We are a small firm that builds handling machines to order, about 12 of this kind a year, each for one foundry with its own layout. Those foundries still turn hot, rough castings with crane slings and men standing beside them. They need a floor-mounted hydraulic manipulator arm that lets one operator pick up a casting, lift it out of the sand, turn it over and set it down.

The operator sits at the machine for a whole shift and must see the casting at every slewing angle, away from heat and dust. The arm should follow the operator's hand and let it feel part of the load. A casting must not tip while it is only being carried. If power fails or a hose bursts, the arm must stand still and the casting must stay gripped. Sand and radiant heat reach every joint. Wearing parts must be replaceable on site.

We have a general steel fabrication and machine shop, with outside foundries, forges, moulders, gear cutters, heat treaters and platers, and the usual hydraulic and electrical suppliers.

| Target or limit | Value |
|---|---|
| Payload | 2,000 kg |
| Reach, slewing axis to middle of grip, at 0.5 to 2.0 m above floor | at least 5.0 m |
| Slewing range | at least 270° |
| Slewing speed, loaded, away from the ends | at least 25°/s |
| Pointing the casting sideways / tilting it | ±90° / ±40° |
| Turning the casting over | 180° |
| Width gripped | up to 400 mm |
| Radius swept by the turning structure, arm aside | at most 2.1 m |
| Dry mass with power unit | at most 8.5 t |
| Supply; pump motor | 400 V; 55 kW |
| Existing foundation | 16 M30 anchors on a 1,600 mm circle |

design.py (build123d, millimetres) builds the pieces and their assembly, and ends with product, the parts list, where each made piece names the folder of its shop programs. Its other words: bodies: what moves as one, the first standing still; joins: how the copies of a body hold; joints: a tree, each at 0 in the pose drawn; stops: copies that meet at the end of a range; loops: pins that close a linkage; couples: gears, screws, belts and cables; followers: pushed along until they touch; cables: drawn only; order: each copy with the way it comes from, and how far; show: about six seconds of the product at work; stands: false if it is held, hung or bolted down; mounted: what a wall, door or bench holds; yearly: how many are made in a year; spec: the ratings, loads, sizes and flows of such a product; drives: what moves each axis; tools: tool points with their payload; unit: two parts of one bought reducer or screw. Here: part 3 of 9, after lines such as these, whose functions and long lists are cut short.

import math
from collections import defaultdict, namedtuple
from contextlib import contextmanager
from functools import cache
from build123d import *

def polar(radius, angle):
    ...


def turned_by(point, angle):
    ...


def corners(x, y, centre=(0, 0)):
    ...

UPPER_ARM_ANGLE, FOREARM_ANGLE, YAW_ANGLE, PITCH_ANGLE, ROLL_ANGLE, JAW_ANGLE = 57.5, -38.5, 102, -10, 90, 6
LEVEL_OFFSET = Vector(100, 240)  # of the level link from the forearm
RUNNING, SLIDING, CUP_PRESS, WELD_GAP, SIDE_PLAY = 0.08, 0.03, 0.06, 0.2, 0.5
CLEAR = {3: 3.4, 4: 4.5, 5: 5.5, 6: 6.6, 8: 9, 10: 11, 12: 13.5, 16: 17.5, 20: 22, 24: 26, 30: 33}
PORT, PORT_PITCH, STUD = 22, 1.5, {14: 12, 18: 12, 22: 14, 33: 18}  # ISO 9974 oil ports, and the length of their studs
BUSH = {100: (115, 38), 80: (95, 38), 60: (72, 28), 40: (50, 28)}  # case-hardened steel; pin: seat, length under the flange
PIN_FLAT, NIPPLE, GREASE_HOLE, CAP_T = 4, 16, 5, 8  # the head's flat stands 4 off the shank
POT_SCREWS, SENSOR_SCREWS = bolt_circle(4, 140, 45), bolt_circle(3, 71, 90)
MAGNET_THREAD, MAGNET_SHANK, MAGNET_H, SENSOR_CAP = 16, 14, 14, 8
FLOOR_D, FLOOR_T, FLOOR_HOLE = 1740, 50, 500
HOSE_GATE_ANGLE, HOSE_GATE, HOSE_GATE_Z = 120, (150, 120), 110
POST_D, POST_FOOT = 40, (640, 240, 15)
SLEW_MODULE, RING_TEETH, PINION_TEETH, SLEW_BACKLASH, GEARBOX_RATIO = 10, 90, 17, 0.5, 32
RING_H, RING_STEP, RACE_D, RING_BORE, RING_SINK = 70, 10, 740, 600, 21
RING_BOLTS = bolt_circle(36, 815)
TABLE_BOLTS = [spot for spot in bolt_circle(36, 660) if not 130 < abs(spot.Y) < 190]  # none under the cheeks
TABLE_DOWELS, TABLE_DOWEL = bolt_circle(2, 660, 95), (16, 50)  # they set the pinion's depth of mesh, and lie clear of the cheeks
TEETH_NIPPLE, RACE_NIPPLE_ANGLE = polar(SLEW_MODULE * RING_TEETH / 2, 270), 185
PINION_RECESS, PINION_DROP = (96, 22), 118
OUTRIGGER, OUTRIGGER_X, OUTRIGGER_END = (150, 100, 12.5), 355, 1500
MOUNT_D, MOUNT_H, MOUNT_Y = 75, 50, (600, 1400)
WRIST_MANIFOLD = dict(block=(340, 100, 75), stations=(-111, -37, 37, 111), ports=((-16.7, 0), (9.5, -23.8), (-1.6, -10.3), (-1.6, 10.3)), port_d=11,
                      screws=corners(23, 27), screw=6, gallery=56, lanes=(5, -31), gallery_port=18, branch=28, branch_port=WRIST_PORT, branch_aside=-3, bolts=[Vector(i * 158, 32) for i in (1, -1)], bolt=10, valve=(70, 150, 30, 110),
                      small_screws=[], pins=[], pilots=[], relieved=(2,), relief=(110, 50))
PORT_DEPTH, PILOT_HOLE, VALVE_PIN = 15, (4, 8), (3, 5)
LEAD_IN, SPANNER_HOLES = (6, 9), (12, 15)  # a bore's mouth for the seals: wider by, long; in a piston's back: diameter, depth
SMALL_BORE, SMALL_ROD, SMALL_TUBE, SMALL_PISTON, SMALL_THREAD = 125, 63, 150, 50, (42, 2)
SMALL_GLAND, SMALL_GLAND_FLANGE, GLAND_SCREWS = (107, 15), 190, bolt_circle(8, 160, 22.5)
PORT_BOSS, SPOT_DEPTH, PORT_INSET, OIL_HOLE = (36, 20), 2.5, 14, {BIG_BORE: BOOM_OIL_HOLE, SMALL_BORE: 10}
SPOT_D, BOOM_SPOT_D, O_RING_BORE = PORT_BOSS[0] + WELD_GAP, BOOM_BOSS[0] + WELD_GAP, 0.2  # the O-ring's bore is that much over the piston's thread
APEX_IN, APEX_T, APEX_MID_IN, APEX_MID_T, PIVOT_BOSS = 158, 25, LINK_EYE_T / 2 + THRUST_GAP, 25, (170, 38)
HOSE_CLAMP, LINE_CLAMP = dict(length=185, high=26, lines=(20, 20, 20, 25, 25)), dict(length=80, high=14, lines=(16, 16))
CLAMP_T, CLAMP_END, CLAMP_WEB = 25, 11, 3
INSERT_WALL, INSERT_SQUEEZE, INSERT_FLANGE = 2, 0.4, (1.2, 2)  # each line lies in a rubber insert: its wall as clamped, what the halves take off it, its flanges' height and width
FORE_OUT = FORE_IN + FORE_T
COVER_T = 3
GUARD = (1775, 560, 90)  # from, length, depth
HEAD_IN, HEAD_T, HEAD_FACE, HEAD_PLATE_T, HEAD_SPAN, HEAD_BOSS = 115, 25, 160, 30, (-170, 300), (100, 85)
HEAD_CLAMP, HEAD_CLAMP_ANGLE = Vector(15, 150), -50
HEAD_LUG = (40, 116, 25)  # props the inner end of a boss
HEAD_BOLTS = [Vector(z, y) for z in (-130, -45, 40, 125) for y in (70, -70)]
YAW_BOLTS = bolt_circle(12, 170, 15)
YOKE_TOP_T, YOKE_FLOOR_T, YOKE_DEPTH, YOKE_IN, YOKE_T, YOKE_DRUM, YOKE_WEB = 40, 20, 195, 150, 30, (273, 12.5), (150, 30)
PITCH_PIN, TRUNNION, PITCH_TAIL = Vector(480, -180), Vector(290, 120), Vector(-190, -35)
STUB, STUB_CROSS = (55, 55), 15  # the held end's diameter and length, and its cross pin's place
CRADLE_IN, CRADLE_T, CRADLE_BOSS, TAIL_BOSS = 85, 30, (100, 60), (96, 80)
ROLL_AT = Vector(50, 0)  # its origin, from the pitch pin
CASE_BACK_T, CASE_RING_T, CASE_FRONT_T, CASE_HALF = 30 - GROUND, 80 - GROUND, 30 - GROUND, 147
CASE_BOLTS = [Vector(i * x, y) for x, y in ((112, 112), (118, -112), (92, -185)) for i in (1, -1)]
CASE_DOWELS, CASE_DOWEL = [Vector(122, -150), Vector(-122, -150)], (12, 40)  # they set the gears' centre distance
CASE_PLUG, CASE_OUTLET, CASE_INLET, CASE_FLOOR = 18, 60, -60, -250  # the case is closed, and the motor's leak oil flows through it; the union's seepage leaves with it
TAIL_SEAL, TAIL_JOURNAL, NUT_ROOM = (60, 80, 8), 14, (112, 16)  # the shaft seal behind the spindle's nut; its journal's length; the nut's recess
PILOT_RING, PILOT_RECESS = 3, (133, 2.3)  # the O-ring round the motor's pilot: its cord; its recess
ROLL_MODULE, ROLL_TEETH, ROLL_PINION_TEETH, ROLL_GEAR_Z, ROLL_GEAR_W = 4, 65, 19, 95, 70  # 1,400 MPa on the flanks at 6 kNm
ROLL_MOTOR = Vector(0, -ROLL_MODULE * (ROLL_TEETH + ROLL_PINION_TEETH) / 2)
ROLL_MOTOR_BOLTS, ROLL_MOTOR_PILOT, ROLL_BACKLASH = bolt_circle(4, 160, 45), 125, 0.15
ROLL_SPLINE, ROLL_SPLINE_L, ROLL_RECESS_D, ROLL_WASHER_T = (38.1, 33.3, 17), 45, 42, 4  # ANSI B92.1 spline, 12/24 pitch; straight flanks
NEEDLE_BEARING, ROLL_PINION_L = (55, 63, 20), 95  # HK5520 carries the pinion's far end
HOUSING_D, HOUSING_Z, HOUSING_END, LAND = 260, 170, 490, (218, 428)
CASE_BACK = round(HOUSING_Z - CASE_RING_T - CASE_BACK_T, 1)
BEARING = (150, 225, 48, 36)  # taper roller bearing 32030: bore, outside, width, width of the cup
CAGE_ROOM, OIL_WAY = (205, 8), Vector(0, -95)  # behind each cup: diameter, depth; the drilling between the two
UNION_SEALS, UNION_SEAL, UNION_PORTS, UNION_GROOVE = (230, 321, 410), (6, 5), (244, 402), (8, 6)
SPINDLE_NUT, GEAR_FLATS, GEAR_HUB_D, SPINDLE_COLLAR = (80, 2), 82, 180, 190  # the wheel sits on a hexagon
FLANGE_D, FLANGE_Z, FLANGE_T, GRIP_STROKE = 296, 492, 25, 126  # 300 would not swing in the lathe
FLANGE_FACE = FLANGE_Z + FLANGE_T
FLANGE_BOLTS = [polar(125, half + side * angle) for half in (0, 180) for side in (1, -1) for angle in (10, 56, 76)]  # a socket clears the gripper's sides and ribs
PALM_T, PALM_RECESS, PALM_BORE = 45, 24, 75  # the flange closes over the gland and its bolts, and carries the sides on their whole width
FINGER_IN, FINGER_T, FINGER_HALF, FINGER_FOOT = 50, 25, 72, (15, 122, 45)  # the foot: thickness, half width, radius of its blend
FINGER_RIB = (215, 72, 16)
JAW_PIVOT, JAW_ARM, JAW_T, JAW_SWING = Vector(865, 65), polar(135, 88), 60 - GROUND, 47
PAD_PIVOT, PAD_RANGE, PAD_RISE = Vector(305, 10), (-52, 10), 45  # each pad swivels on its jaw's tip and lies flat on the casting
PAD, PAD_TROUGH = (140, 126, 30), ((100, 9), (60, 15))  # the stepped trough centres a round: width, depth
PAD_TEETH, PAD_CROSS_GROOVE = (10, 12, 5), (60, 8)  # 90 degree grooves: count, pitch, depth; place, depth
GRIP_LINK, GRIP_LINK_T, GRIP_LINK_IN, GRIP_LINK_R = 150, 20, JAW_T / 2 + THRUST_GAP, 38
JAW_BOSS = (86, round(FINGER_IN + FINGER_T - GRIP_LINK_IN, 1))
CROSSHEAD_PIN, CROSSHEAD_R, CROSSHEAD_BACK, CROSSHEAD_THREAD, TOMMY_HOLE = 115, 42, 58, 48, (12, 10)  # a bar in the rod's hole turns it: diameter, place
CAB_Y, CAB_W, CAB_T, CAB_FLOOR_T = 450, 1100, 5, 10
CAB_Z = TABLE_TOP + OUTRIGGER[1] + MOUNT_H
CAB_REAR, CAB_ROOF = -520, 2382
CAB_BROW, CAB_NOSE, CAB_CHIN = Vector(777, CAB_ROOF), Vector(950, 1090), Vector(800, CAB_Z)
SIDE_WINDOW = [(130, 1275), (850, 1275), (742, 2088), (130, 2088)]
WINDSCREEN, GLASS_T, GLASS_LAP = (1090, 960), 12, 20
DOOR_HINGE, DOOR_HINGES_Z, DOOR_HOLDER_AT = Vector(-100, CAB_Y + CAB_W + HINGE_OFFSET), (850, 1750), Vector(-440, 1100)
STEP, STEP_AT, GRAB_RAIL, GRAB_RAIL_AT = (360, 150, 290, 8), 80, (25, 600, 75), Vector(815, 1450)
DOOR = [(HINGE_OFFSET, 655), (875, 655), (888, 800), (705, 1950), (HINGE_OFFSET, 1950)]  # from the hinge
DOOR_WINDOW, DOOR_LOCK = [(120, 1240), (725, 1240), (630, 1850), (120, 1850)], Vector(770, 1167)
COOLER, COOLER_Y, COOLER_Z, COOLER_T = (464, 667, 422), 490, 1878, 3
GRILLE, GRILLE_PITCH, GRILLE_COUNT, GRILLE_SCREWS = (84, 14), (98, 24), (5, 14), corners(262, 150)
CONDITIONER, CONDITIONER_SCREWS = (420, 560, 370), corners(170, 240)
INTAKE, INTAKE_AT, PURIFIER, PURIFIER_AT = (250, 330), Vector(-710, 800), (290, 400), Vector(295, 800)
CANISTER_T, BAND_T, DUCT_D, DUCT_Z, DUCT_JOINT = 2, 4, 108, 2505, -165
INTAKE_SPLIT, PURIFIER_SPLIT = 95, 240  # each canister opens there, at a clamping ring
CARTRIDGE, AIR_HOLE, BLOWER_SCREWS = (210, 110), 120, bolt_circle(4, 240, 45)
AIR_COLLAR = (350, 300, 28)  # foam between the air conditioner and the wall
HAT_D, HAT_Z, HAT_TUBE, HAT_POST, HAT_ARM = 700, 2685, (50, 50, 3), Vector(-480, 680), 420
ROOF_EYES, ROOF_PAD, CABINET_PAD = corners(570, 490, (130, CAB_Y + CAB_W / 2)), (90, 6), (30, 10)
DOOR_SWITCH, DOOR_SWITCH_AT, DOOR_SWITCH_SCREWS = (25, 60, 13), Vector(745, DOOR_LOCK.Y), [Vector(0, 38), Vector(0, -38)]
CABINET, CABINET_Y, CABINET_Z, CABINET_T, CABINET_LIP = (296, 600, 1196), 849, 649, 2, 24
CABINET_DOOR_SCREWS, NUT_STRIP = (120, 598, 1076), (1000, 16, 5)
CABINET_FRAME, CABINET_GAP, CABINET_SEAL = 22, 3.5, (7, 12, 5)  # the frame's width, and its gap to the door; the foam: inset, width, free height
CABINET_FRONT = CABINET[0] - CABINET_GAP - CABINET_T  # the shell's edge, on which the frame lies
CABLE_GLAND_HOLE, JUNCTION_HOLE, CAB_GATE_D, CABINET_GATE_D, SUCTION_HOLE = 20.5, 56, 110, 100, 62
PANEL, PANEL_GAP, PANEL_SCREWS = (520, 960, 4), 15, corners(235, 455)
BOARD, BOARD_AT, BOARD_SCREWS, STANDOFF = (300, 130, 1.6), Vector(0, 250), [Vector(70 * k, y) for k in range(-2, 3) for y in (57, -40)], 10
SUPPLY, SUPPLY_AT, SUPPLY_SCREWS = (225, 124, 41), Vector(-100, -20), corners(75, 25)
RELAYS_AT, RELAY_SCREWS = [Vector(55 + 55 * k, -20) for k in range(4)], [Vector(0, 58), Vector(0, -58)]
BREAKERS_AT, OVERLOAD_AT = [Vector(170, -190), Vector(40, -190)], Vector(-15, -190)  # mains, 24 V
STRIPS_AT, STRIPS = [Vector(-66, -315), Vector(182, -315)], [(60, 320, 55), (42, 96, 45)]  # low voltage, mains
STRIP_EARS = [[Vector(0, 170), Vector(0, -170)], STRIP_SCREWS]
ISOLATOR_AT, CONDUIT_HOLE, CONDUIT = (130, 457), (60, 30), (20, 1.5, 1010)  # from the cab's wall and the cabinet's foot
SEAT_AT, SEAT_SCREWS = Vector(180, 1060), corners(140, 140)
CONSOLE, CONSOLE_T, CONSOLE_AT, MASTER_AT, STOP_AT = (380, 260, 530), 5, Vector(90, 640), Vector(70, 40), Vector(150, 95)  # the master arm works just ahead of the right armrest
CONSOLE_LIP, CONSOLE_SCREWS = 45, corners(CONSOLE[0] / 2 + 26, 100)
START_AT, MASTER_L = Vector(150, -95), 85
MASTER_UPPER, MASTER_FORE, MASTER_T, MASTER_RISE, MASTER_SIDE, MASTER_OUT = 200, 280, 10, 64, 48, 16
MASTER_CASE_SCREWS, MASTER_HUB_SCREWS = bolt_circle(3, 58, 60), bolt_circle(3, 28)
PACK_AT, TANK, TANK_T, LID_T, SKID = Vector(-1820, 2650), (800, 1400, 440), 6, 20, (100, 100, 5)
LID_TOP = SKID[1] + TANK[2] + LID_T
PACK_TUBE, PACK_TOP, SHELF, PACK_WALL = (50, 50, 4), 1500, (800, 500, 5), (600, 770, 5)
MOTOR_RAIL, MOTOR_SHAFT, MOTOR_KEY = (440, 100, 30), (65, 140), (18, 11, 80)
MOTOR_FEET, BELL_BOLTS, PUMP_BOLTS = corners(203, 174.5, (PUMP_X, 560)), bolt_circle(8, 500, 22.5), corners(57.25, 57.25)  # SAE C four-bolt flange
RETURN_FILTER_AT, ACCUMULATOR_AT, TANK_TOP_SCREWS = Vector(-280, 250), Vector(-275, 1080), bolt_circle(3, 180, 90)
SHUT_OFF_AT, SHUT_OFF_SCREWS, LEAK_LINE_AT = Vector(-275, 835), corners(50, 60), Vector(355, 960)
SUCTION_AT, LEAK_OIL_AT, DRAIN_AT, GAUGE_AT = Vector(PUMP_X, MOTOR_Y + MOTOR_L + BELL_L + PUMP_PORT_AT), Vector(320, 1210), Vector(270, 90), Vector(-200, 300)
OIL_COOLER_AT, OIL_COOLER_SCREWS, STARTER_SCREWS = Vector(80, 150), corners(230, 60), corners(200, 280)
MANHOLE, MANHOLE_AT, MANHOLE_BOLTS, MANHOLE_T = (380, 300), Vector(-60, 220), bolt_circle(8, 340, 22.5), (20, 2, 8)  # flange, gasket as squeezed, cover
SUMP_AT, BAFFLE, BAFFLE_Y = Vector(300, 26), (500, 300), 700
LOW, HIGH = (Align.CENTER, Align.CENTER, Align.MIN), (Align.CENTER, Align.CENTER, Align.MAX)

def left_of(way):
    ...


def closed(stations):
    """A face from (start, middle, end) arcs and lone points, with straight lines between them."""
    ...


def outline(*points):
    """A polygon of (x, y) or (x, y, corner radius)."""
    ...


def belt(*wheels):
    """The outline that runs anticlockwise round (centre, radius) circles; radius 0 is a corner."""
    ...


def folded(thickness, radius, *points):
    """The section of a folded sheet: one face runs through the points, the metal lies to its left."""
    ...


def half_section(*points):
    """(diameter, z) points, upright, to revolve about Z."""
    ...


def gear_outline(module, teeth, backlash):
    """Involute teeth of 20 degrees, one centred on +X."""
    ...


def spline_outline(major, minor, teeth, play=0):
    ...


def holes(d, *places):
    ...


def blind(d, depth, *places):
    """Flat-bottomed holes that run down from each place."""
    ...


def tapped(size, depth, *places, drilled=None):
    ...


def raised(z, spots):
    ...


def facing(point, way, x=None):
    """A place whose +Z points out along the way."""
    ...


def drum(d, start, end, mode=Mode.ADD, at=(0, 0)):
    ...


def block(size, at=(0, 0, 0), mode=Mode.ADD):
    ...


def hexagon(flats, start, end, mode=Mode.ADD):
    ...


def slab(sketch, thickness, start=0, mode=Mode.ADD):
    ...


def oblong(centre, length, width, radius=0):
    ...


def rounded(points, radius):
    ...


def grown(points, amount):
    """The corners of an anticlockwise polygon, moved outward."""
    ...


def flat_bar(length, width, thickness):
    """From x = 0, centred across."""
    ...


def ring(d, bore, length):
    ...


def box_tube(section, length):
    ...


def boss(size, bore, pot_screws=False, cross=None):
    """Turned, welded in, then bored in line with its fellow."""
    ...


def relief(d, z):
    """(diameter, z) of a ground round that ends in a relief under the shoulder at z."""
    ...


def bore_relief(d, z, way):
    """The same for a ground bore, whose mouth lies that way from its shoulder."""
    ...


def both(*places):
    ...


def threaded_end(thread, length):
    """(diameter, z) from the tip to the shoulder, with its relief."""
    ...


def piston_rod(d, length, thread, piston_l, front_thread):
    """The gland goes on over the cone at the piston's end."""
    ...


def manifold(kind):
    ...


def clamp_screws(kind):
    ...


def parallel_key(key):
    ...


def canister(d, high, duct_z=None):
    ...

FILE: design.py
def make_hose_guard():
    with BuildPart() as guard:
        slab(folded(COVER_T, COVER_T, (-FORE_OUT + 2, 0), (-FORE_OUT + 2, -GUARD[2]), (FORE_OUT - 2, -GUARD[2]), (FORE_OUT - 2, 0)), GUARD[1])
    return guard.part


def make_wrist_manifold():
    return manifold(WRIST_MANIFOLD)


# ================================================================ wrist
def make_head_side():
    with BuildPart() as side:
        slab(belt(((0, 0), 105), ((100, HEAD_SPAN[0] + 10), 0), ((HEAD_FACE, HEAD_SPAN[0] + 10), 0), ((HEAD_FACE, HEAD_SPAN[1] + 12), 0), (LEVEL_OFFSET - Vector(8, 0), 72)), HEAD_T)
        holes(PIVOT_BOSS[0] + WELD_GAP, (0, 0))
        holes(HEAD_BOSS[0] + WELD_GAP, LEVEL_OFFSET)
        holes(8, *[HEAD_CLAMP + turned_by(spot, HEAD_CLAMP_ANGLE) for spot in clamp_screws(LINE_CLAMP)])
    return side.part


def make_head_plate():
    with BuildPart() as plate:
        slab(oblong((sum(HEAD_SPAN) / 2, 0), HEAD_SPAN[1] - HEAD_SPAN[0], 2 * (HEAD_IN + HEAD_T)), HEAD_PLATE_T)
        holes(CLEAR[24], *HEAD_BOLTS)
    return plate.part


def make_head_boss():
    return boss(HEAD_BOSS, 60)


def make_head_lug():
    length, width, thickness = HEAD_LUG
    with BuildPart() as lug:
        slab(oblong((HEAD_FACE - length / 2, LEVEL_OFFSET.Y), length, width), thickness)
        holes(HEAD_BOSS[0], LEVEL_OFFSET)
    return lug.part


def yoke_plan():
    front = sum(YOKE_WEB) + 10
    return belt(((0, 0), YOKE_DRUM[0] / 2 + 8), ((110, -YOKE_IN), 0), ((front, -YOKE_IN), 0), ((front, YOKE_IN), 0), ((110, YOKE_IN), 0))


def make_yoke_top():
    with BuildPart() as top:
        slab(yoke_plan(), YOKE_TOP_T)
        holes(CLEAR[20], *YAW_BOLTS)
        holes(80, (0, 0))  # seats on the actuator's spigot
    return top.part


def make_yoke_floor():
    with BuildPart() as floor:
        slab(yoke_plan(), YOKE_FLOOR_T)
        holes(224, (0, 0))
    return floor.part


YOKE_GAP = YOKE_DEPTH - YOKE_TOP_T - YOKE_FLOOR_T


def make_yoke_drum():
    return ring(YOKE_DRUM[0], YOKE_DRUM[0] - 2 * YOKE_DRUM[1], YOKE_GAP)


def make_yoke_web():
    return flat_bar(YOKE_GAP, 2 * YOKE_IN, YOKE_WEB[1])


def make_yoke_cheek():
    with BuildPart() as plate:
        slab(belt(((120, -YOKE_DEPTH - 10), 0), (PITCH_PIN, 88), ((402, 205), 0), (TRUNNION - Vector(6, 0), 68), ((216, 10), 0), ((120, 10), 0)), YOKE_T)
        holes(BUSH[60][0], PITCH_PIN, TRUNNION)
        holes(8, *[PITCH_PIN + spot for spot in POT_SCREWS])
    return plate.part


def make_cradle_side():
    with BuildPart() as side:
        slab(belt((PITCH_TAIL, 64), ((ROLL_AT.X + CASE_BACK, -110), 0), ((ROLL_AT.X + CASE_BACK, 125), 0)), CRADLE_T)
        holes(CRADLE_BOSS[0] + WELD_GAP, (0, 0))
        holes(TAIL_BOSS[0] + WELD_GAP, PITCH_TAIL)
    return side.part


def make_cradle_boss():
    return boss(CRADLE_BOSS, STUB[0], cross=(12, CRADLE_BOSS[1] - STUB_CROSS, CRADLE_BOSS[0]))


def make_tail_boss():
    return boss(TAIL_BOSS, 60)


# ================================================================ roll unit and gripper
def case_outline():
    return outline((CASE_HALF, CASE_HALF, 45), (-CASE_HALF, CASE_HALF, 45), (-CASE_HALF, -160, 45), (-80, CASE_FLOOR, 30), (80, CASE_FLOOR, 30), (CASE_HALF, -160, 45))

def gear_case_blank():
    with BuildPart() as blank:
        slab(case_outline(), CASE_BACK_T)
        holes(TAIL_SEAL[1], (0, 0))
        holes(ROLL_MOTOR_PILOT, ROLL_MOTOR)
    return blank.part


def make_gear_case_back():
    blank = gear_case_blank()
    with BuildPart() as back:
        add(blank)
        blind(*NUT_ROOM, (0, 0, CASE_BACK_T))
        blind(*PILOT_RECESS, facing(ROLL_MOTOR, (0, 0, -1)))
        holes(16, *CASE_BOLTS)
        tapped(12, 18, *[facing(ROLL_MOTOR + spot, (0, 0, -1)) for spot in ROLL_MOTOR_BOLTS])
        blind(CASE_DOWEL[0], CASE_DOWEL[1] / 2, *raised(CASE_BACK_T, CASE_DOWELS))
        tapped(8, 16, *[facing(spot, (0, 0, -1)) for spot in POT_SCREWS])
    return back.part


CASE_MOUTHS = [facing((x, y, CASE_RING_T / 2), way) for x, y, way in ((CASE_OUTLET, CASE_HALF, (0, 1, 0)), (CASE_HALF, CASE_INLET, (1, 0, 0)), (0, CASE_FLOOR, (0, -1, 0)))]  # outlet, inlet, drain


def make_gear_case_ring():
    """Its faces go together with sealant."""
    with BuildPart() as part:
        slab(case_outline(), CASE_RING_T)
        holes(ROLL_MODULE * (ROLL_TEETH + 2) + 4, (0, 0))
        holes(ROLL_MODULE * (ROLL_PINION_TEETH + 6), ROLL_MOTOR)
        holes(CLEAR[16], *CASE_BOLTS)
        holes(CASE_DOWEL[0], *CASE_DOWELS)
        tapped(CASE_PLUG, PORT_DEPTH, *CASE_MOUTHS, drilled=40)
    return part.part


def make_gear_case_front():
    with BuildPart() as front:
        slab(case_outline(), CASE_FRONT_T)
        holes(HOUSING_D + WELD_GAP, (0, 0))
        holes(CLEAR[16], *CASE_BOLTS)
        blind(CASE_DOWEL[0], CASE_DOWEL[1] / 2 + 2, *[facing(spot, (0, 0, -1)) for spot in CASE_DOWELS])
        blind(NEEDLE_BEARING[1] - CUP_PRESS, NEEDLE_BEARING[2] + 1, facing(ROLL_MOTOR, (0, 0, -1)))
    return front.part


UNION_MOUTHS = [facing((0, HOUSING_D / 2 - SPOT_DEPTH, z), (0, 1, 0), (0, 0, 1)) for z in UNION_PORTS]
GRIP_STORE_MOUTH = Rot(0, 0, 90) * UNION_MOUTHS[0]  # for the accumulator, behind the clamping side's holding valve


def make_roll_housing():
    """Carries both bearings; its two grooves between three seals are the rotary union."""
    bore, seat, (room, depth), mouths = BEARING[0] + 0.3, BEARING[1] - CUP_PRESS, CAGE_ROOM, [*UNION_MOUTHS, GRIP_STORE_MOUTH]
    with BuildPart() as housing:
        revolve(half_section((seat + 2, HOUSING_Z), (HOUSING_D, HOUSING_Z), (HOUSING_D, HOUSING_END - 3), (HOUSING_D - 6, HOUSING_END), (seat + 2, HOUSING_END), (seat, HOUSING_END - 2), *bore_relief(seat, LAND[1], 1),
                             (room, LAND[1]), (room, LAND[1] - depth), (bore, LAND[1] - depth), (bore, LAND[0] + depth), (room, LAND[0] + depth), (room, LAND[0]), *bore_relief(seat, LAND[0], -1)[::-1],
                             (seat, HOUSING_Z + 2)), Axis.Z)
        for start in UNION_SEALS:
            drum(BEARING[0] + 2 * UNION_SEAL[1], start, start + UNION_SEAL[0], Mode.SUBTRACT)
        for middle in UNION_PORTS:
            drum(BEARING[0] + 2 * UNION_GROOVE[1], middle - UNION_GROOVE[0] / 2, middle + UNION_GROOVE[0] / 2, Mode.SUBTRACT)
        blind(SPOT_D, 2 * SPOT_DEPTH, *[at * Pos(0, 0, 2 * SPOT_DEPTH) for at in mouths])
        tapped(PORT, PORT_DEPTH, *mouths)
        blind(7, 52, *mouths)
        holes(12, OIL_WAY)
    return housing.part


GRIP_BOTTOM = FLANGE_FACE - SMALL_GLAND[0] - SMALL_PISTON - GRIP_STROKE
COLLAR_Z, GEAR_CORNERS, GEAR_SEAT = LAND[1] + BEARING[2], 94, (ROLL_GEAR_Z + 1, HOUSING_Z + 2)
SPINDLE_BOLTS = [turned_by(spot, 90) for spot in FLANGE_BOLTS]


def make_spindle():
    """Hollow: it is the grip cylinder's barrel."""
    journal, thread_start = TAIL_SEAL[0], CASE_BACK + TAIL_JOURNAL
    nut_end = [(0, CASE_BACK), (journal - 2, CASE_BACK), (journal, CASE_BACK + 2), (journal, thread_start),
               *[(d, thread_start + z) for d, z in threaded_end(SPINDLE_NUT, GEAR_SEAT[0] - thread_start)[1:]]]
    with BuildPart() as spindle:
        revolve(half_section(*nut_end, *[(GEAR_CORNERS, z) for z in GEAR_SEAT], (BEARING[0] - 3, GEAR_SEAT[1]), (BEARING[0], HOUSING_Z + 6),
                             *relief(BEARING[0], COLLAR_Z), (SPINDLE_COLLAR, COLLAR_Z), (SPINDLE_COLLAR, FLANGE_Z), (FLANGE_D, FLANGE_Z), (FLANGE_D, FLANGE_FACE - 1), (FLANGE_D - 2, FLANGE_FACE),
                             (SMALL_BORE + LEAD_IN[0], FLANGE_FACE), (SMALL_BORE, FLANGE_FACE - LEAD_IN[1]), (SMALL_BORE, GRIP_BOTTOM), (0, GRIP_BOTTOM)), Axis.Z)
        with Locations(*[Rot(0, 0, 30 + 60 * k) for k in range(6)]):
            block((20, GEAR_CORNERS, GEAR_SEAT[1] - GEAR_SEAT[0]), ((GEAR_FLATS - RUNNING) / 2 + 10, 0, GEAR_SEAT[0]), Mode.SUBTRACT)
        tapped(MAGNET_THREAD, 18, facing((0, 0, CASE_BACK), (0, 0, -1)))
        blind(8, 20, *[facing((0, BEARING[0] / 2, z), (0, 1, 0)) for z in UNION_PORTS])
        holes(20, *SPINDLE_BOLTS)
        tapped(12, 22, *raised(FLANGE_FACE, GLAND_SCREWS))
    return spindle.part


ROLL_GEAR_HUB = HOUSING_Z - ROLL_GEAR_Z


def make_roll_gear():
    with BuildPart() as gear:
        slab(gear_outline(ROLL_MODULE, ROLL_TEETH, ROLL_BACKLASH), ROLL_GEAR_W)
        drum(GEAR_HUB_D, ROLL_GEAR_W, ROLL_GEAR_HUB)  # sets the rear bearing
        hexagon(GEAR_FLATS, 0, ROLL_GEAR_HUB, Mode.SUBTRACT)
    return gear.part


def make_roll_pinion():
    journal = NEEDLE_BEARING[0] - SLIDING
    with BuildPart() as pinion:
        slab(gear_outline(ROLL_MODULE, ROLL_PINION_TEETH, ROLL_BACKLASH), ROLL_GEAR_W)
        revolve(half_section((0, ROLL_GEAR_W), *[(d, 2 * ROLL_GEAR_W - z) for d, z in relief(journal, ROLL_GEAR_W)[::-1]], (journal, ROLL_PINION_L - 1), (journal - 2, ROLL_PINION_L), (0, ROLL_PINION_L)), Axis.Z)
        slab(spline_outline(*ROLL_SPLINE, 2 * RUNNING), ROLL_SPLINE_L, mode=Mode.SUBTRACT)
        drum(ROLL_RECESS_D, ROLL_SPLINE_L, ROLL_PINION_L, Mode.SUBTRACT)
    return pinion.part


def make_roll_pinion_washer():
    return ring(ROLL_RECESS_D - 2, CLEAR[12], ROLL_WASHER_T)


def crosshead_at(jaw_angle):
    pin = JAW_PIVOT + turned_by(JAW_ARM, jaw_angle)
    return pin.X - math.sqrt(GRIP_LINK**2 - (pin.Y - CROSSHEAD_PIN) ** 2)


GRIP_ROD_L = round(crosshead_at(JAW_SWING) - CROSSHEAD_BACK + CROSSHEAD_THREAD - GRIP_BOTTOM - 4)


def make_grip_rod():
    return piston_rod(SMALL_ROD, GRIP_ROD_L, SMALL_THREAD, SMALL_PISTON, CROSSHEAD_THREAD)


CROSSHEAD_MOUTH = facing((-CROSSHEAD_BACK, 0, JAW_T / 2), (-1, 0, 0))


def make_crosshead():
    with BuildPart() as head:
        slab(belt(((0, -CROSSHEAD_PIN), CROSSHEAD_R), ((0, CROSSHEAD_PIN), CROSSHEAD_R), ((-CROSSHEAD_BACK, 40), 0), ((-CROSSHEAD_BACK, -40), 0)), JAW_T)
        holes(BUSH[40][0], (0, CROSSHEAD_PIN), (0, -CROSSHEAD_PIN))
        tapped(SMALL_THREAD[0], CROSSHEAD_THREAD + 3, CROSSHEAD_MOUTH, drilled=CROSSHEAD_THREAD + 7)
    return head.part


def make_gripper_flange():
    with BuildPart() as flange:
        revolve(half_section((SMALL_GLAND_FLANGE, 0), (FLANGE_D, 0), (FLANGE_D, PALM_T), (PALM_BORE, PALM_T), (PALM_BORE, PALM_RECESS), *bore_relief(SMALL_GLAND_FLANGE, PALM_RECESS, -1)[::-1]), Axis.Z)
        holes(CLEAR[20], *FLANGE_BOLTS)
    return flange.part


def make_gripper_side():
    root, (x, y), (foot, wide, blend) = FLANGE_FACE + PALM_T, tuple(JAW_PIVOT)[:2], FINGER_FOOT
    neck = x - 100
    head = [((x, y), 54), ((neck, FINGER_HALF), 0)]
    stem = [(neck, FINGER_HALF, 0), (root + foot, FINGER_HALF, blend), (root + foot, wide, 0), (root, wide, 0)]
    with BuildPart() as side:
        slab(belt(*head, *[((u, -v), r) for (u, v), r in head[::-1]]), FINGER_T)
        slab(outline(*stem, *[(u, -v, r) for u, v, r in stem[::-1]]), FINGER_T)
        fillet([edge for edge in side.edges().filter_by(Axis.Z) if abs(edge.center().X - neck) < 0.1], 60)
        holes(JAW_BOSS[0] + WELD_GAP, (x, y), (x, -y))
    return side.part


def make_gripper_rib():
    length, high, thickness = FINGER_RIB
    with BuildPart() as rib:
        slab(outline((0, 0), (length, 0), (length, 10), (20, high), (0, high)), thickness)
    return rib.part


def make_jaw_boss():
    return boss(JAW_BOSS, 60)


def pad_back(along, angle):
    """A point of the pad's back when it has swivelled by that angle, as the jaw sees it."""
    return PAD_PIVOT + turned_by((along, -PAD_RISE), angle)


def make_jaw():
    """Knee and nose stop the pad."""
    knee, nose, tip = [(pad_back(along, PAD_RANGE[0]), 0) for along in (-74, -45)], (pad_back(38, PAD_RANGE[1]), 0), (PAD_PIVOT, CROSSHEAD_R)
    with BuildPart() as jaw:
        slab(belt(((0, 0), 56), ((150, 0), 0), ((195, 22), 0), *knee, tip, nose, tip, ((240, 118), 0), (JAW_ARM, CROSSHEAD_R)), JAW_T)
        holes(BUSH[60][0], (0, 0))
        holes(BUSH[40][0], JAW_ARM, PAD_PIVOT)
    return jaw.part


PAD_GROOVES = [(k - (PAD_TEETH[0] - 1) / 2) * PAD_TEETH[1] for k in range(PAD_TEETH[0])]


def make_jaw_pad():
    """Its back lies on z = 0; the grooves leave four rows of teeth."""
    (length, width, high), (place, depth) = PAD, PAD_CROSS_GROOVE
    vee = lambda middle, deep: outline((middle - deep, high), (middle, high - deep), (middle + deep, high))
    with BuildPart() as pad:
        Box(*PAD, align=LOW)
        for wide, deep in PAD_TROUGH:
            block((wide, width, deep), (0, 0, high - deep), Mode.SUBTRACT)
        for x in both(place):
            extrude(Plane.XZ * vee(x, depth), width, both=True, mode=Mode.SUBTRACT)
        for y in PAD_GROOVES:
            extrude(Plane.YZ * vee(y, PAD_TEETH[2]), length, both=True, mode=Mode.SUBTRACT)
    return pad.part


def make_pad_lug():
    with BuildPart() as lug:
        slab(belt(((0, 0), GRIP_LINK_R), ((-60, -PAD_RISE), 0), ((60, -PAD_RISE), 0)), GRIP_LINK_T)
        holes(40, (0, 0))
    return lug.part


LINK_TIE_AT = 55


def make_grip_link_tie():
    return flat_bar(GRIP_LINK - 2 * LINK_TIE_AT, 2 * (GRIP_LINK_IN + GRIP_LINK_T) - 10, 10)


def make_grip_link():
    with BuildPart() as link:
        slab(belt(((0, 0), GRIP_LINK_R), ((GRIP_LINK, 0), GRIP_LINK_R)), GRIP_LINK_T)
        holes(40, (0, 0), (GRIP_LINK, 0))
    return link.part


# ================================================================ cab
CAB_INNER = CAB_W - 2 * CAB_T
CAB_DECK = CAB_Z + CAB_FLOOR_T
CAB_GATE = Vector(-180, 900)  # cables rise here
MOUNTS = [Vector(side * OUTRIGGER_X, y) for side in (-1, 1) for y in MOUNT_Y]
COOLER_MID = Vector(COOLER_Y + COOLER[1] / 2, COOLER_Z + COOLER[2] / 2)
CABINET_MID = Vector(CABINET_Y + CABINET[1] / 2, CABINET_Z + CABINET[2] / 2)
AIR_INLET = Vector(COOLER_MID.X, COOLER_Z + COOLER_T + CONDITIONER[2] / 2)
CABINET_GATE = Vector(0, -540)  # from the cabinet's middle


def make_cab_floor():
    with BuildPart() as floor:
        slab(oblong(((CAB_REAR + CAB_CHIN.X) / 2, CAB_Y + CAB_W / 2), CAB_CHIN.X - CAB_REAR, CAB_INNER), CAB_FLOOR_T)
        holes(CLEAR[12], *MOUNTS)
        holes(10, *[SEAT_AT + spot for spot in SEAT_SCREWS])
        holes(CAB_GATE_D, CAB_GATE)
        holes(8, *[CONSOLE_AT + spot for spot in CONSOLE_SCREWS])
    return floor.part


def cab_side(opening):
    with BuildPart() as side:
        slab(outline((CAB_REAR, CAB_Z), CAB_CHIN, (CAB_NOSE.X, CAB_NOSE.Y, 12), CAB_BROW, (CAB_REAR, CAB_ROOF, 12)), CAB_T)
        slab(rounded(opening, 8), CAB_T, mode=Mode.SUBTRACT)
    return side.part


def make_cab_near_side():
    return cab_side(grown(SIDE_WINDOW, -GLASS_LAP))


def make_cab_far_side():
    with BuildPart() as side:
        add(cab_side(grown([(DOOR_HINGE.X + x, z) for x, z in DOOR], -40)))
        holes(4, *[DOOR_SWITCH_AT + spot for spot in DOOR_SWITCH_SCREWS])
        holes(CLEAR[6], DOOR_HOLDER_AT)
    return side.part


def make_cab_step():
    """Hangs from y = 0."""
    length, width, drop, thickness = STEP
    with BuildPart() as stirrup:
        slab(folded(thickness, 12, (-length / 2, 0), (-length / 2, -drop), (length / 2, -drop), (length / 2, 0)), width)
        blind(20, thickness, *[facing((spot.X, -drop, width / 2 + spot.Y), (0, -1, 0)) for x in (-100, 0, 100) for spot in corners(25, 30, (x, 0))])
    return stirrup.part


def make_roof_pad():
    return ring(ROOF_PAD[0], CLEAR[20], ROOF_PAD[1])


def make_cabinet_pad():
    return ring(CABINET_PAD[0], 8, CABINET_PAD[1])


def make_cab_back():
    """Rear wall and roof; z runs from the far side to the near one."""
    far = CAB_Y + CAB_W - CAB_T
    wall, roof = lambda y, z: facing((CAB_REAR, z, far - y), (-1, 0, 0)), lambda spot: facing((spot.X, CAB_ROOF, far - spot.Y), (0, 1, 0))
    with BuildPart() as back:
        slab(folded(CAB_T, 7, CAB_BROW, (CAB_REAR, CAB_ROOF), (CAB_REAR, CAB_DECK)), CAB_INNER)
        blind(AIR_COLLAR[1] - 20, CAB_T, wall(AIR_INLET.X, AIR_INLET.Y))
        blind(CABINET_GATE_D, CAB_T, wall(CABINET_MID.X + CABINET_GATE.X, CABINET_MID.Y + CABINET_GATE.Y))
        blind(CLEAR[8], CAB_T, *[wall(CABINET_MID.X + spot.X, CABINET_MID.Y + spot.Y) for spot in PANEL_SCREWS])
        blind(AIR_HOLE, CAB_T, roof(PURIFIER_AT))
        blind(5, CAB_T, *[roof(PURIFIER_AT + spot) for spot in BLOWER_SCREWS])
        blind(CLEAR[20], CAB_T, *[roof(spot) for spot in ROOF_EYES])
    return back.part


SCREEN_WAY = (CAB_BROW - CAB_NOSE).normalized()
SCREEN_PLACE = Plane((CAB_NOSE + CAB_BROW) / 2 + Vector(0, 0, CAB_INNER / 2), x_dir=SCREEN_WAY, z_dir=left_of(SCREEN_WAY)).location


def make_cab_front():
    with BuildPart() as front:
        slab(folded(CAB_T, 7, CAB_CHIN + (CAB_NOSE - CAB_CHIN).normalized() * 9.5, CAB_NOSE, CAB_BROW - SCREEN_WAY * 5.1), CAB_INNER)
        extrude(SCREEN_PLACE * oblong((0, 0), *[size - 2 * GLASS_LAP for size in WINDSCREEN], 30), CAB_T + 1, both=True, mode=Mode.SUBTRACT)
    return front.part


def make_cab_door():
    with BuildPart() as door:
        slab(rounded(DOOR, 8), CAB_T)
        slab(rounded(grown(DOOR_WINDOW, -GLASS_LAP), 20), CAB_T, mode=Mode.SUBTRACT)
        holes(22.3, DOOR_LOCK)
    return door.part


def make_cooler_hood():
    """Top and both sides; z runs back from the cab's wall."""
    length, width, high = COOLER
    with BuildPart() as hood:
        slab(folded(COOLER_T, COOLER_T, (width / 2, 0), (width / 2, high), (-width / 2, high), (-width / 2, 0)), length - COOLER_T)
    return hood.part


COOLER_GATE = Vector(-200, -305)


def make_cooler_floor():
    with BuildPart() as floor:
        slab(oblong((0, 0), COOLER[0] - COOLER_T, COOLER[1] - 2 * COOLER_T), COOLER_T)
        holes(CLEAR[8], *CONDITIONER_SCREWS)
        holes(CABLE_GLAND_HOLE, COOLER_GATE)
    return floor.part


def make_cooler_grille():
    with BuildPart() as grille:
        with BuildSketch():
            RectangleRounded(COOLER[1], COOLER[2], 2 * COOLER_T)
            with GridLocations(*GRILLE_PITCH, *GRILLE_COUNT):
                SlotOverall(*GRILLE, mode=Mode.SUBTRACT)
        extrude(amount=COOLER_T)
        holes(CLEAR[6], *GRILLE_SCREWS)
    return grille.part


def make_intake_foot():
    """Coarse dust settles here."""
    return canister(INTAKE[0], INTAKE_SPLIT)


def make_intake_canister():
    return canister(INTAKE[0], INTAKE[1] - INTAKE_SPLIT, DUCT_Z - COOLER_Z - COOLER[2] - INTAKE_SPLIT)


def make_purifier_canister():
    return canister(PURIFIER[0], PURIFIER_SPLIT, DUCT_Z - CAB_ROOF)


def make_purifier_hood():
    return canister(PURIFIER[0], PURIFIER[1] - PURIFIER_SPLIT)


def make_intake_band():
    return ring(INTAKE[0] + 22, INTAKE[0] + WELD_GAP, BAND_T)


def make_purifier_band():
    return ring(PURIFIER[0] + 22, PURIFIER[0] + WELD_GAP, BAND_T)


def make_purifier_lid():
    return ring(PURIFIER[0] + 10, 0, COOLER_T)


SPOUT_L = 110
DUCT_L = PURIFIER_AT.X - PURIFIER[0] / 2 + 20 - SPOUT_L - DUCT_JOINT


def make_duct_pipe():
    return ring(DUCT_D, DUCT_D - 4, DUCT_L)


def make_duct_spout():
    return ring(DUCT_D, DUCT_D - 4, SPOUT_L)


def make_hat():
    return ring(HAT_D, 0, COOLER_T)


def make_hat_post():
    return box_tube(HAT_TUBE, HAT_Z - HAT_TUBE[1] - CAB_ROOF)


def make_hat_arm():
    return box_tube(HAT_TUBE, HAT_ARM)


def make_cabinet_shell():
    """x runs back from the cab's wall."""
    depth, width, high = CABINET
    with BuildPart() as shell:
        slab(folded(CABINET_T, CABINET_T, (CABINET_FRONT, width / 2), (0, width / 2), (0, -width / 2), (CABINET_FRONT, -width / 2)), high)
        holes(CLEAR[8], *[facing((0, spot.X, high / 2 + spot.Y), (1, 0, 0)) for spot in PANEL_SCREWS])
        holes(CABINET_GATE_D, facing((0, CABINET_GATE.X, high / 2 + CABINET_GATE.Y), (1, 0, 0)))
        holes(CLEAR[5], *[facing((depth - CABINET_LIP + 9, 0, z), (0, 1, 0)) for z in CABINET_DOOR_SCREWS])
        for d, (x, z) in ((22.3, ISOLATOR_AT), (CABLE_GLAND_HOLE, CONDUIT_HOLE)):
            blind(d, CABINET_T, facing((x, width / 2, z), (0, 1, 0)))
    return shell.part


def make_cabinet_end():
    width = CABINET[1]
    with BuildPart() as end:
        slab(outline((0, -width / 2, 4), (CABINET_FRONT, -width / 2), (CABINET_FRONT, width / 2), (0, width / 2, 4)), CABINET_T)
    return end.part


def border(length, width, rim, thickness, radius=4):
    with BuildPart() as frame:
        slab(oblong((0, 0), length, width, radius), thickness)
        slab(oblong((0, 0), length - 2 * rim, width - 2 * rim, radius), thickness, mode=Mode.SUBTRACT)
    return frame.part


def make_cabinet_frame():
    return border(CABINET[1], CABINET[2] + 2 * CABINET_T, CABINET_FRAME, CABINET_T, 1)


def make_cabinet_door():
    depth, width, high = CABINET
    half = width / 2 + CABINET_T
    with BuildPart() as door:
        slab(folded(CABINET_T, CABINET_T, (depth - CABINET_LIP, -half), (depth + CABINET_T, -half), (depth + CABINET_T, half), (depth - CABINET_LIP, half)), high)
        holes(CLEAR[5], *[facing((depth - CABINET_LIP + 9, 0, z), (0, 1, 0)) for z in CABINET_DOOR_SCREWS])
    return door.part


def make_nut_strip():
    with BuildPart() as strip:
        slab(oblong((CABINET[2] / 2, 0), *NUT_STRIP[:2]), NUT_STRIP[2])
        holes(5, *[(z, 0) for z in CABINET_DOOR_SCREWS])
    return strip.part


def make_conduit():
    return ring(CONDUIT[0], CONDUIT[0] - 2 * CONDUIT[1], CONDUIT[2])


def make_mounting_panel():
    with BuildPart() as panel:
        slab(oblong((0, 0), *PANEL[:2], 6), PANEL[2])
        holes(CLEAR[8], *PANEL_SCREWS)
        holes(CLEAR[4], *[SUPPLY_AT + spot for spot in SUPPLY_SCREWS])
        holes(3, *[BOARD_AT + spot for spot in BOARD_SCREWS])
        holes(4, *[at + spot for at in (*RELAYS_AT, *BREAKERS_AT, OVERLOAD_AT) for spot in RELAY_SCREWS], *[at + turned_by(spot, 90) for at, ears in zip(STRIPS_AT, STRIP_EARS) for spot in ears])
    return panel.part


def make_servo_board():
    with BuildPart() as board:
        slab(oblong((0, 0), *BOARD[:2]), BOARD[2])
        holes(3.2, *BOARD_SCREWS)
    return board.part


def console_top(spot):
    return facing((spot.X, 0, CONSOLE[1] / 2 - spot.Y), (0, 1, 0))


def console_feet(side):
    blind(CLEAR[8], CONSOLE_T, *[console_top(spot) * Pos(0, 0, -CONSOLE[2]) for spot in CONSOLE_SCREWS if side * spot.X > 0])


def make_console():
    """Its top lies on y = 0."""
    length, width, high = CONSOLE
    with BuildPart() as console:
        slab(folded(CONSOLE_T, 7, (length / 2, -CONSOLE_LIP), (length / 2, 0), (-length / 2, 0), (-length / 2, -high), (-length / 2 - CONSOLE_LIP, -high)), width)
        console_feet(-1)
        blind(42, CONSOLE_T, console_top(MASTER_AT))
        blind(CLEAR[5], CONSOLE_T, *[console_top(MASTER_AT + spot) for spot in MASTER_CASE_SCREWS])
        blind(22.3, CONSOLE_T, console_top(STOP_AT), console_top(START_AT))
    return console.part


def make_console_leg():
    """Welded behind the console's lip."""
    (length, width, high), face = CONSOLE, CONSOLE[0] / 2 - CONSOLE_T
    with BuildPart() as leg:
        slab(folded(CONSOLE_T, 7, (length / 2 + CONSOLE_LIP, -high), (face, -high), (face, -CONSOLE_LIP / 2)), width)
        console_feet(1)
    return leg.part


def master_case_holes(at):
    holes(42, at)
    holes(CLEAR[5], *[at * Pos(spot) for spot in MASTER_CASE_SCREWS])


def make_master_bracket():
    with BuildPart() as bracket:
        extrude(Plane.YZ * folded(MASTER_T, 16, (-MASTER_SIDE, MASTER_RISE + 42), (-MASTER_SIDE, 0), (26, 0)), 42, both=True)
        holes(CLEAR[5], *MASTER_HUB_SCREWS)
        master_case_holes(Pos(0, 0, MASTER_RISE) * Rot(90, 0, 0))
    return bracket.part


def make_master_upper_link():
    with BuildPart() as link:
        slab(belt(((0, 0), 26), ((MASTER_UPPER, 0), 40)), MASTER_T)
        holes(CLEAR[5], *MASTER_HUB_SCREWS)
        master_case_holes(Pos(MASTER_UPPER, 0))
    return link.part


def make_master_fore_link():
    with BuildPart() as link:
        slab(belt(((0, 0), 26), ((MASTER_FORE, 0), 26)), MASTER_T)
        holes(CLEAR[5], *MASTER_HUB_SCREWS, *[turned_by(spot, -FOREARM_ANGLE) + Vector(MASTER_FORE, 0) for spot in MASTER_HUB_SCREWS])
    return link.part


# ================================================================ power pack
def make_skid():
    return box_tube(SKID, TANK[0])


def make_tank_trough():
    width, length, high = TANK
    with BuildPart() as trough:
        slab(folded(TANK_T, 8, (-width / 2, high), (-width / 2, 0), (width / 2, 0), (width / 2, high)), length - 2 * TANK_T)
    return trough.part


def tank_end():
    width, _, high = TANK
    return outline((-width / 2, 0, 14), (width / 2, 0, 14), (width / 2, high), (-width / 2, high))


def make_tank_back():
    with BuildPart() as end:
        slab(tank_end(), TANK_T)
        holes(MANHOLE[1], MANHOLE_AT)
        holes(PORT - 2, SUMP_AT)
    return end.part


def manhole_plate(bore, thickness, bolt_hole):
    with BuildPart() as plate:
        add(ring(MANHOLE[0], bore, thickness))
        holes(bolt_hole, *MANHOLE_BOLTS)
    return plate.part


def make_manhole_flange():
    return manhole_plate(MANHOLE[1] + 8, MANHOLE_T[0], 10)


def make_manhole_cover():
    return manhole_plate(0, MANHOLE_T[2], CLEAR[10])


def make_tank_baffle():
    """Stands between return and suction; one side stays open, so that all of the floor can be reached."""
    (width, high), wall = BAFFLE, TANK_T - TANK[0] / 2
    with BuildPart() as baffle:
        slab(outline((wall + 40, TANK_T), (wall + width, TANK_T), (wall + width, high, 20), (wall, high), (wall, TANK_T + 40)), TANK_T)
    return baffle.part


def make_tank_front():
    with BuildPart() as end:
        slab(tank_end(), TANK_T)
        holes(PORT - 2, DRAIN_AT, GAUGE_AT)
    return end.part

def make_tank_lid():
    with BuildPart() as lid:
        slab(oblong((0, TANK[1] / 2), TANK[0] + 16, TANK[1] + 16, 10), LID_T)
        holes(10, *[at + spot for at in (RETURN_FILTER_AT, ACCUMULATOR_AT) for spot in TANK_TOP_SCREWS])
        holes(132, RETURN_FILTER_AT)
        holes(SUCTION_HOLE, SUCTION_AT)
        holes(40, ACCUMULATOR_AT)  # the relief and dump valves drain here
        holes(10, *[SHUT_OFF_AT + spot for spot in SHUT_OFF_SCREWS])
        holes(30, SHUT_OFF_AT)  # and the shut-off valve vents here
        holes(PORT - 2, LEAK_OIL_AT, LEAK_LINE_AT)
    return lid.part


def make_motor_rail():
    with BuildPart() as rail:
        slab(oblong((0, 0), *MOTOR_RAIL[1::-1]), MOTOR_RAIL[2])
        holes(20, *[(0, y) for y in both((MOTOR_FEET[0] - MOTOR_FEET[1]).Y / 2)])
    return rail.part


def make_pack_post():
    return box_tube(PACK_TUBE, PACK_TOP - PACK_TUBE[1] - LID_TOP)


def make_pack_cross_rail():
    return box_tube(PACK_TUBE, TANK[0])


def make_pack_side_rail():
    return box_tube(PACK_TUBE, TANK[1] - 2 * PACK_TUBE[0])


def make_pack_shelf():
    with BuildPart() as shelf:
        slab(oblong((0, SHELF[1] / 2 + 10), SHELF[0] - 20, SHELF[1], 8), SHELF[2])
        holes(CLEAR[10], *[OIL_COOLER_AT + spot for spot in OIL_COOLER_SCREWS])
    return shelf.part


def make_starter_wall():
    with BuildPart() as wall:
        slab(oblong((0, 0), PACK_WALL[0] - 20, PACK_WALL[1] - 20, 8), PACK_WALL[2])
        holes(CLEAR[10], *STARTER_SCREWS)
    return wall.part


# ================================================================ bought: fasteners
HEX_HEAD = {8: (13, 5.3), 10: (16, 6.4), 12: (18, 7.5), 16: (24, 10), 20: (30, 12.5), 24: (36, 15)}  # ISO 4017
SOCKET = {5: 4, 6: 5, 8: 6, 10: 8, 12: 10, 20: 17}  # ISO 4762
BUTTON_HEAD = {5: (9.5, 2.75, 3), 6: (10.5, 3.3, 4), 8: (14, 4.4, 5)}  # ISO 7380
PAN_HEAD = {3: (5.6, 2.4), 4: (8, 3.1)}  # ISO 7045
NUT = {5: (8, 4.7), 12: (18, 10.8), 16: (24, 14.8), 20: (30, 18)}  # ISO 4032
SET_SCREW_L, BARREL_L = 25, 22


def lying(d, start, end, at=(0, 0, 0), way=(1, 0, 0), mode=Mode.ADD):
    """A round along the way."""
    with Locations(facing(Vector(at) + Vector(way) * start, way)):
        Cylinder(d / 2, end - start, align=LOW, mode=mode)


def dome(d, high):
    return Plane.XZ * closed([(Vector(0, 0),), (Vector(d / 2, 0),), (Vector(d / 2, 0.2 * high), Vector(0.39 * d, 0.72 * high), Vector(0.22 * d, high)), (Vector(0, high),)])


@cache
def hex_bolt(d, length):
    flats, high = HEX_HEAD[d]
    with BuildPart() as bolt:
        hexagon(flats, 0, high)
        drum(d, -length, 0)
    return bolt.part


@cache
def socket_screw(d, length):
    with BuildPart() as screw:
        drum(1.5 * d + (1 if d <= 10 else 0), 0, d)
        hexagon(SOCKET[d], d / 2, d, Mode.SUBTRACT)
        drum(d, -length, 0)
    return screw.part


@cache
def button_screw(d, length):
    head, high, socket = BUTTON_HEAD[d]
    with BuildPart() as screw:
        revolve(dome(head, high), Axis.Z)
        hexagon(socket, 0.4 * high, high, Mode.SUBTRACT)
        drum(d, -length, 0)
    return screw.part


@cache
def pan_screw(d, length):
    head, high = PAN_HEAD[d]
    with BuildPart() as screw:
        drum(head, 0, high)
        fillet(screw.edges().sort_by(Axis.Z)[-1], high / 2)
        for size in ((d, 0.25 * d, high), (0.25 * d, d, high)):
            block(size, (0, 0, high / 2), Mode.SUBTRACT)
        drum(d, -length, 0)
    return screw.part


def make_set_screw():
    with BuildPart() as screw:
        drum(12, -SET_SCREW_L, 0)
        hexagon(6, -8, 0, Mode.SUBTRACT)
    return screw.part


def nut(d):
    with BuildPart() as part:
        hexagon(NUT[d][0], 0, NUT[d][1])
        holes(d, (0, 0))
    return part.part


def dowel(d, length):
    lead = d / 10
    with BuildPart() as pin:
        revolve(half_section((0, 0), (d - 2 * lead, 0), (d, lead), (d, length - lead), (d - 2 * lead, length), (0, length)), Axis.Z)
    return pin.part


STUD_TAG = Vector(22, 0, 9)


@cache
def make_earth_stud():
    """With its nuts and ring terminal."""
    with BuildPart() as stud:
        drum(24, 0, 3)
        hexagon(10, 3, 14)
        drum(6, 14, 18)
        lying(6, 0, STUD_TAG.X, (0, 0, STUD_TAG.Z))
    return stud.part


def make_eye_bolt():
    with BuildPart() as bolt:
        revolve(half_section((0, -30), (20, -30), (20, 0), (40, 0), (40, 6), (30, 14), (0, 14)), Axis.Z)
        add(facing((0, 0, 36), (0, 1, 0)) * Solid.make_torus(27, 8))
    return bolt.part


@cache
def make_grease_nipple():
    with BuildPart() as nipple:
        drum(NIPPLE, -8, 0)
        hexagon(19, 0, 5)
        revolve(half_section((0, 5), (8, 5), (4.8, 10), (6.5, 12), (4, 15), (0, 15)), Axis.Z)
    return nipple.part


def make_spindle_nut():
    with BuildPart() as part:
        add(ring(105, SPINDLE_NUT[0], 18))
        with PolarLocations(52.5, 4):
            Box(7, 8, 18, align=LOW, mode=Mode.SUBTRACT)
    return part.part


@cache
def clamp_insert(d):
    """Slit, so that it goes round a laid line; its flanges cover the clamp's edges."""
    seat, (high, wide), end = d + 2 * INSERT_WALL, INSERT_FLANGE, CLAMP_T / 2
    upper = [(seat + 2 * INSERT_SQUEEZE, end), (seat + 2 * high, end), (seat + 2 * high, end + wide), (d + 2, end + wide), (d, end)]
    with BuildPart() as insert:
        revolve(half_section(*upper, *[(across_it, -z) for across_it, z in upper[::-1]]), Axis.Z)
    return insert.part


def make_conduit_clip():
    """Its ears lie on the wall, at x = half the conduit."""
    radius = CONDUIT[0] / 2
    with BuildPart() as clip:
        slab(belt(((0, 0), radius + 1.5), ((radius, -radius - 1.5), 0), ((radius, radius + 1.5), 0)), 14)
        block((1.5, 44, 14), (radius - 0.75, 0, 0))
        slab(belt(((0, 0), radius), ((radius + 1, -radius), 0), ((radius + 1, radius), 0)), 14, mode=Mode.SUBTRACT)
    return clip.part


def make_panel_spacer():
    return ring(18, 8.4, PANEL_GAP)


def make_standoff():
    with BuildPart() as post:
        hexagon(5.5, 0, STANDOFF)
        drum(3, -6, 0)
        blind(3, 7, (0, 0, STANDOFF))
    return post.part


SPLINE, PINION_SPLINE = 27, 62


def make_slew_pinion():
    with BuildPart() as pinion:
        slab(gear_outline(SLEW_MODULE, PINION_TEETH, SLEW_BACKLASH), RING_H)
        hexagon(PINION_SPLINE + 0.06, 0, RING_H, Mode.SUBTRACT)
        drum(PINION_RECESS[0], 0, PINION_RECESS[1], Mode.SUBTRACT)
    return pinion.part


def make_motor_key():
    return parallel_key(MOTOR_KEY)


# ================================================================ bought: bearings, drives and seals
def rotor(steps, play=0):
    """The half section of a unit's moving part, from (diameter, z) steps; with play, of the room that it runs in."""
    spots = grown([(0, steps[0][1]), *[(d / 2, z) for d, z in steps], (0, steps[-1][1])], play)
    return Plane.XZ * outline(*[(max(spot.X, 0), spot.Y) for spot in spots])


def ball_row(d):
    return Pos(0, 0, (RING_H + RING_STEP) / 2) * Solid.make_torus(RACE_D / 2, d / 2)


def make_slewing_ring_outer():
    with BuildPart() as outer:
        slab(gear_outline(SLEW_MODULE, RING_TEETH, 0.2), RING_H)
        holes(RACE_D + 3, (0, 0))
        add(ball_row(30.1), mode=Mode.SUBTRACT)
        holes(CLEAR[20], *RING_BOLTS)
        blind(33, RING_SINK, *raised(RING_H, RING_BOLTS))
    return outer.part


DOWEL_DEPTH = 22
RACE_NIPPLE = facing(polar(RING_BORE / 2 + 1, RACE_NIPPLE_ANGLE) + Vector(0, 0, (RING_H + RING_STEP) / 2), polar(-1, RACE_NIPPLE_ANGLE))  # reached through the hose hatch


def make_slewing_ring_inner():
    with BuildPart() as inner:
        add(Pos(0, 0, RING_STEP) * ring(RACE_D - 3, RING_BORE, RING_H))
        add(ball_row(30))
        blind(20, 40, *raised(RING_H + RING_STEP, TABLE_BOLTS))
        blind(TABLE_DOWEL[0], DOWEL_DEPTH, *raised(RING_H + RING_STEP, TABLE_DOWELS))
        blind(24, 3, RACE_NIPPLE * Pos(0, 0, 3))
        blind(NIPPLE, 12, RACE_NIPPLE)
    return inner.part


SWIVEL_Z, SWIVEL_FLANGE_T, SWIVEL_SPLIT, SWIVEL_H = FLOOR_T + POST_FOOT[2], 15, 135, 330
SWIVEL_SHAFT = [(110, SWIVEL_SPLIT), (110, 280), (130, 280), (130, 300)]
SWIVEL_INLETS = [Rot(0, 0, HOSE_GATE_ANGLE) * facing((110, y, z), (1, 0, 0)) for y, z in ((36, 105), (-36, 105), (0, 60), (-42, 60))]  # pressure, return, cable, leak oil
SWIVEL_OUTLETS, SWIVEL_SPOUTS = raised(250, [(-235, 0), (-180, 0), (-135, 0), (-207, 40)]), ((38, 19), (40, 25), (26, 18), (28, 16))
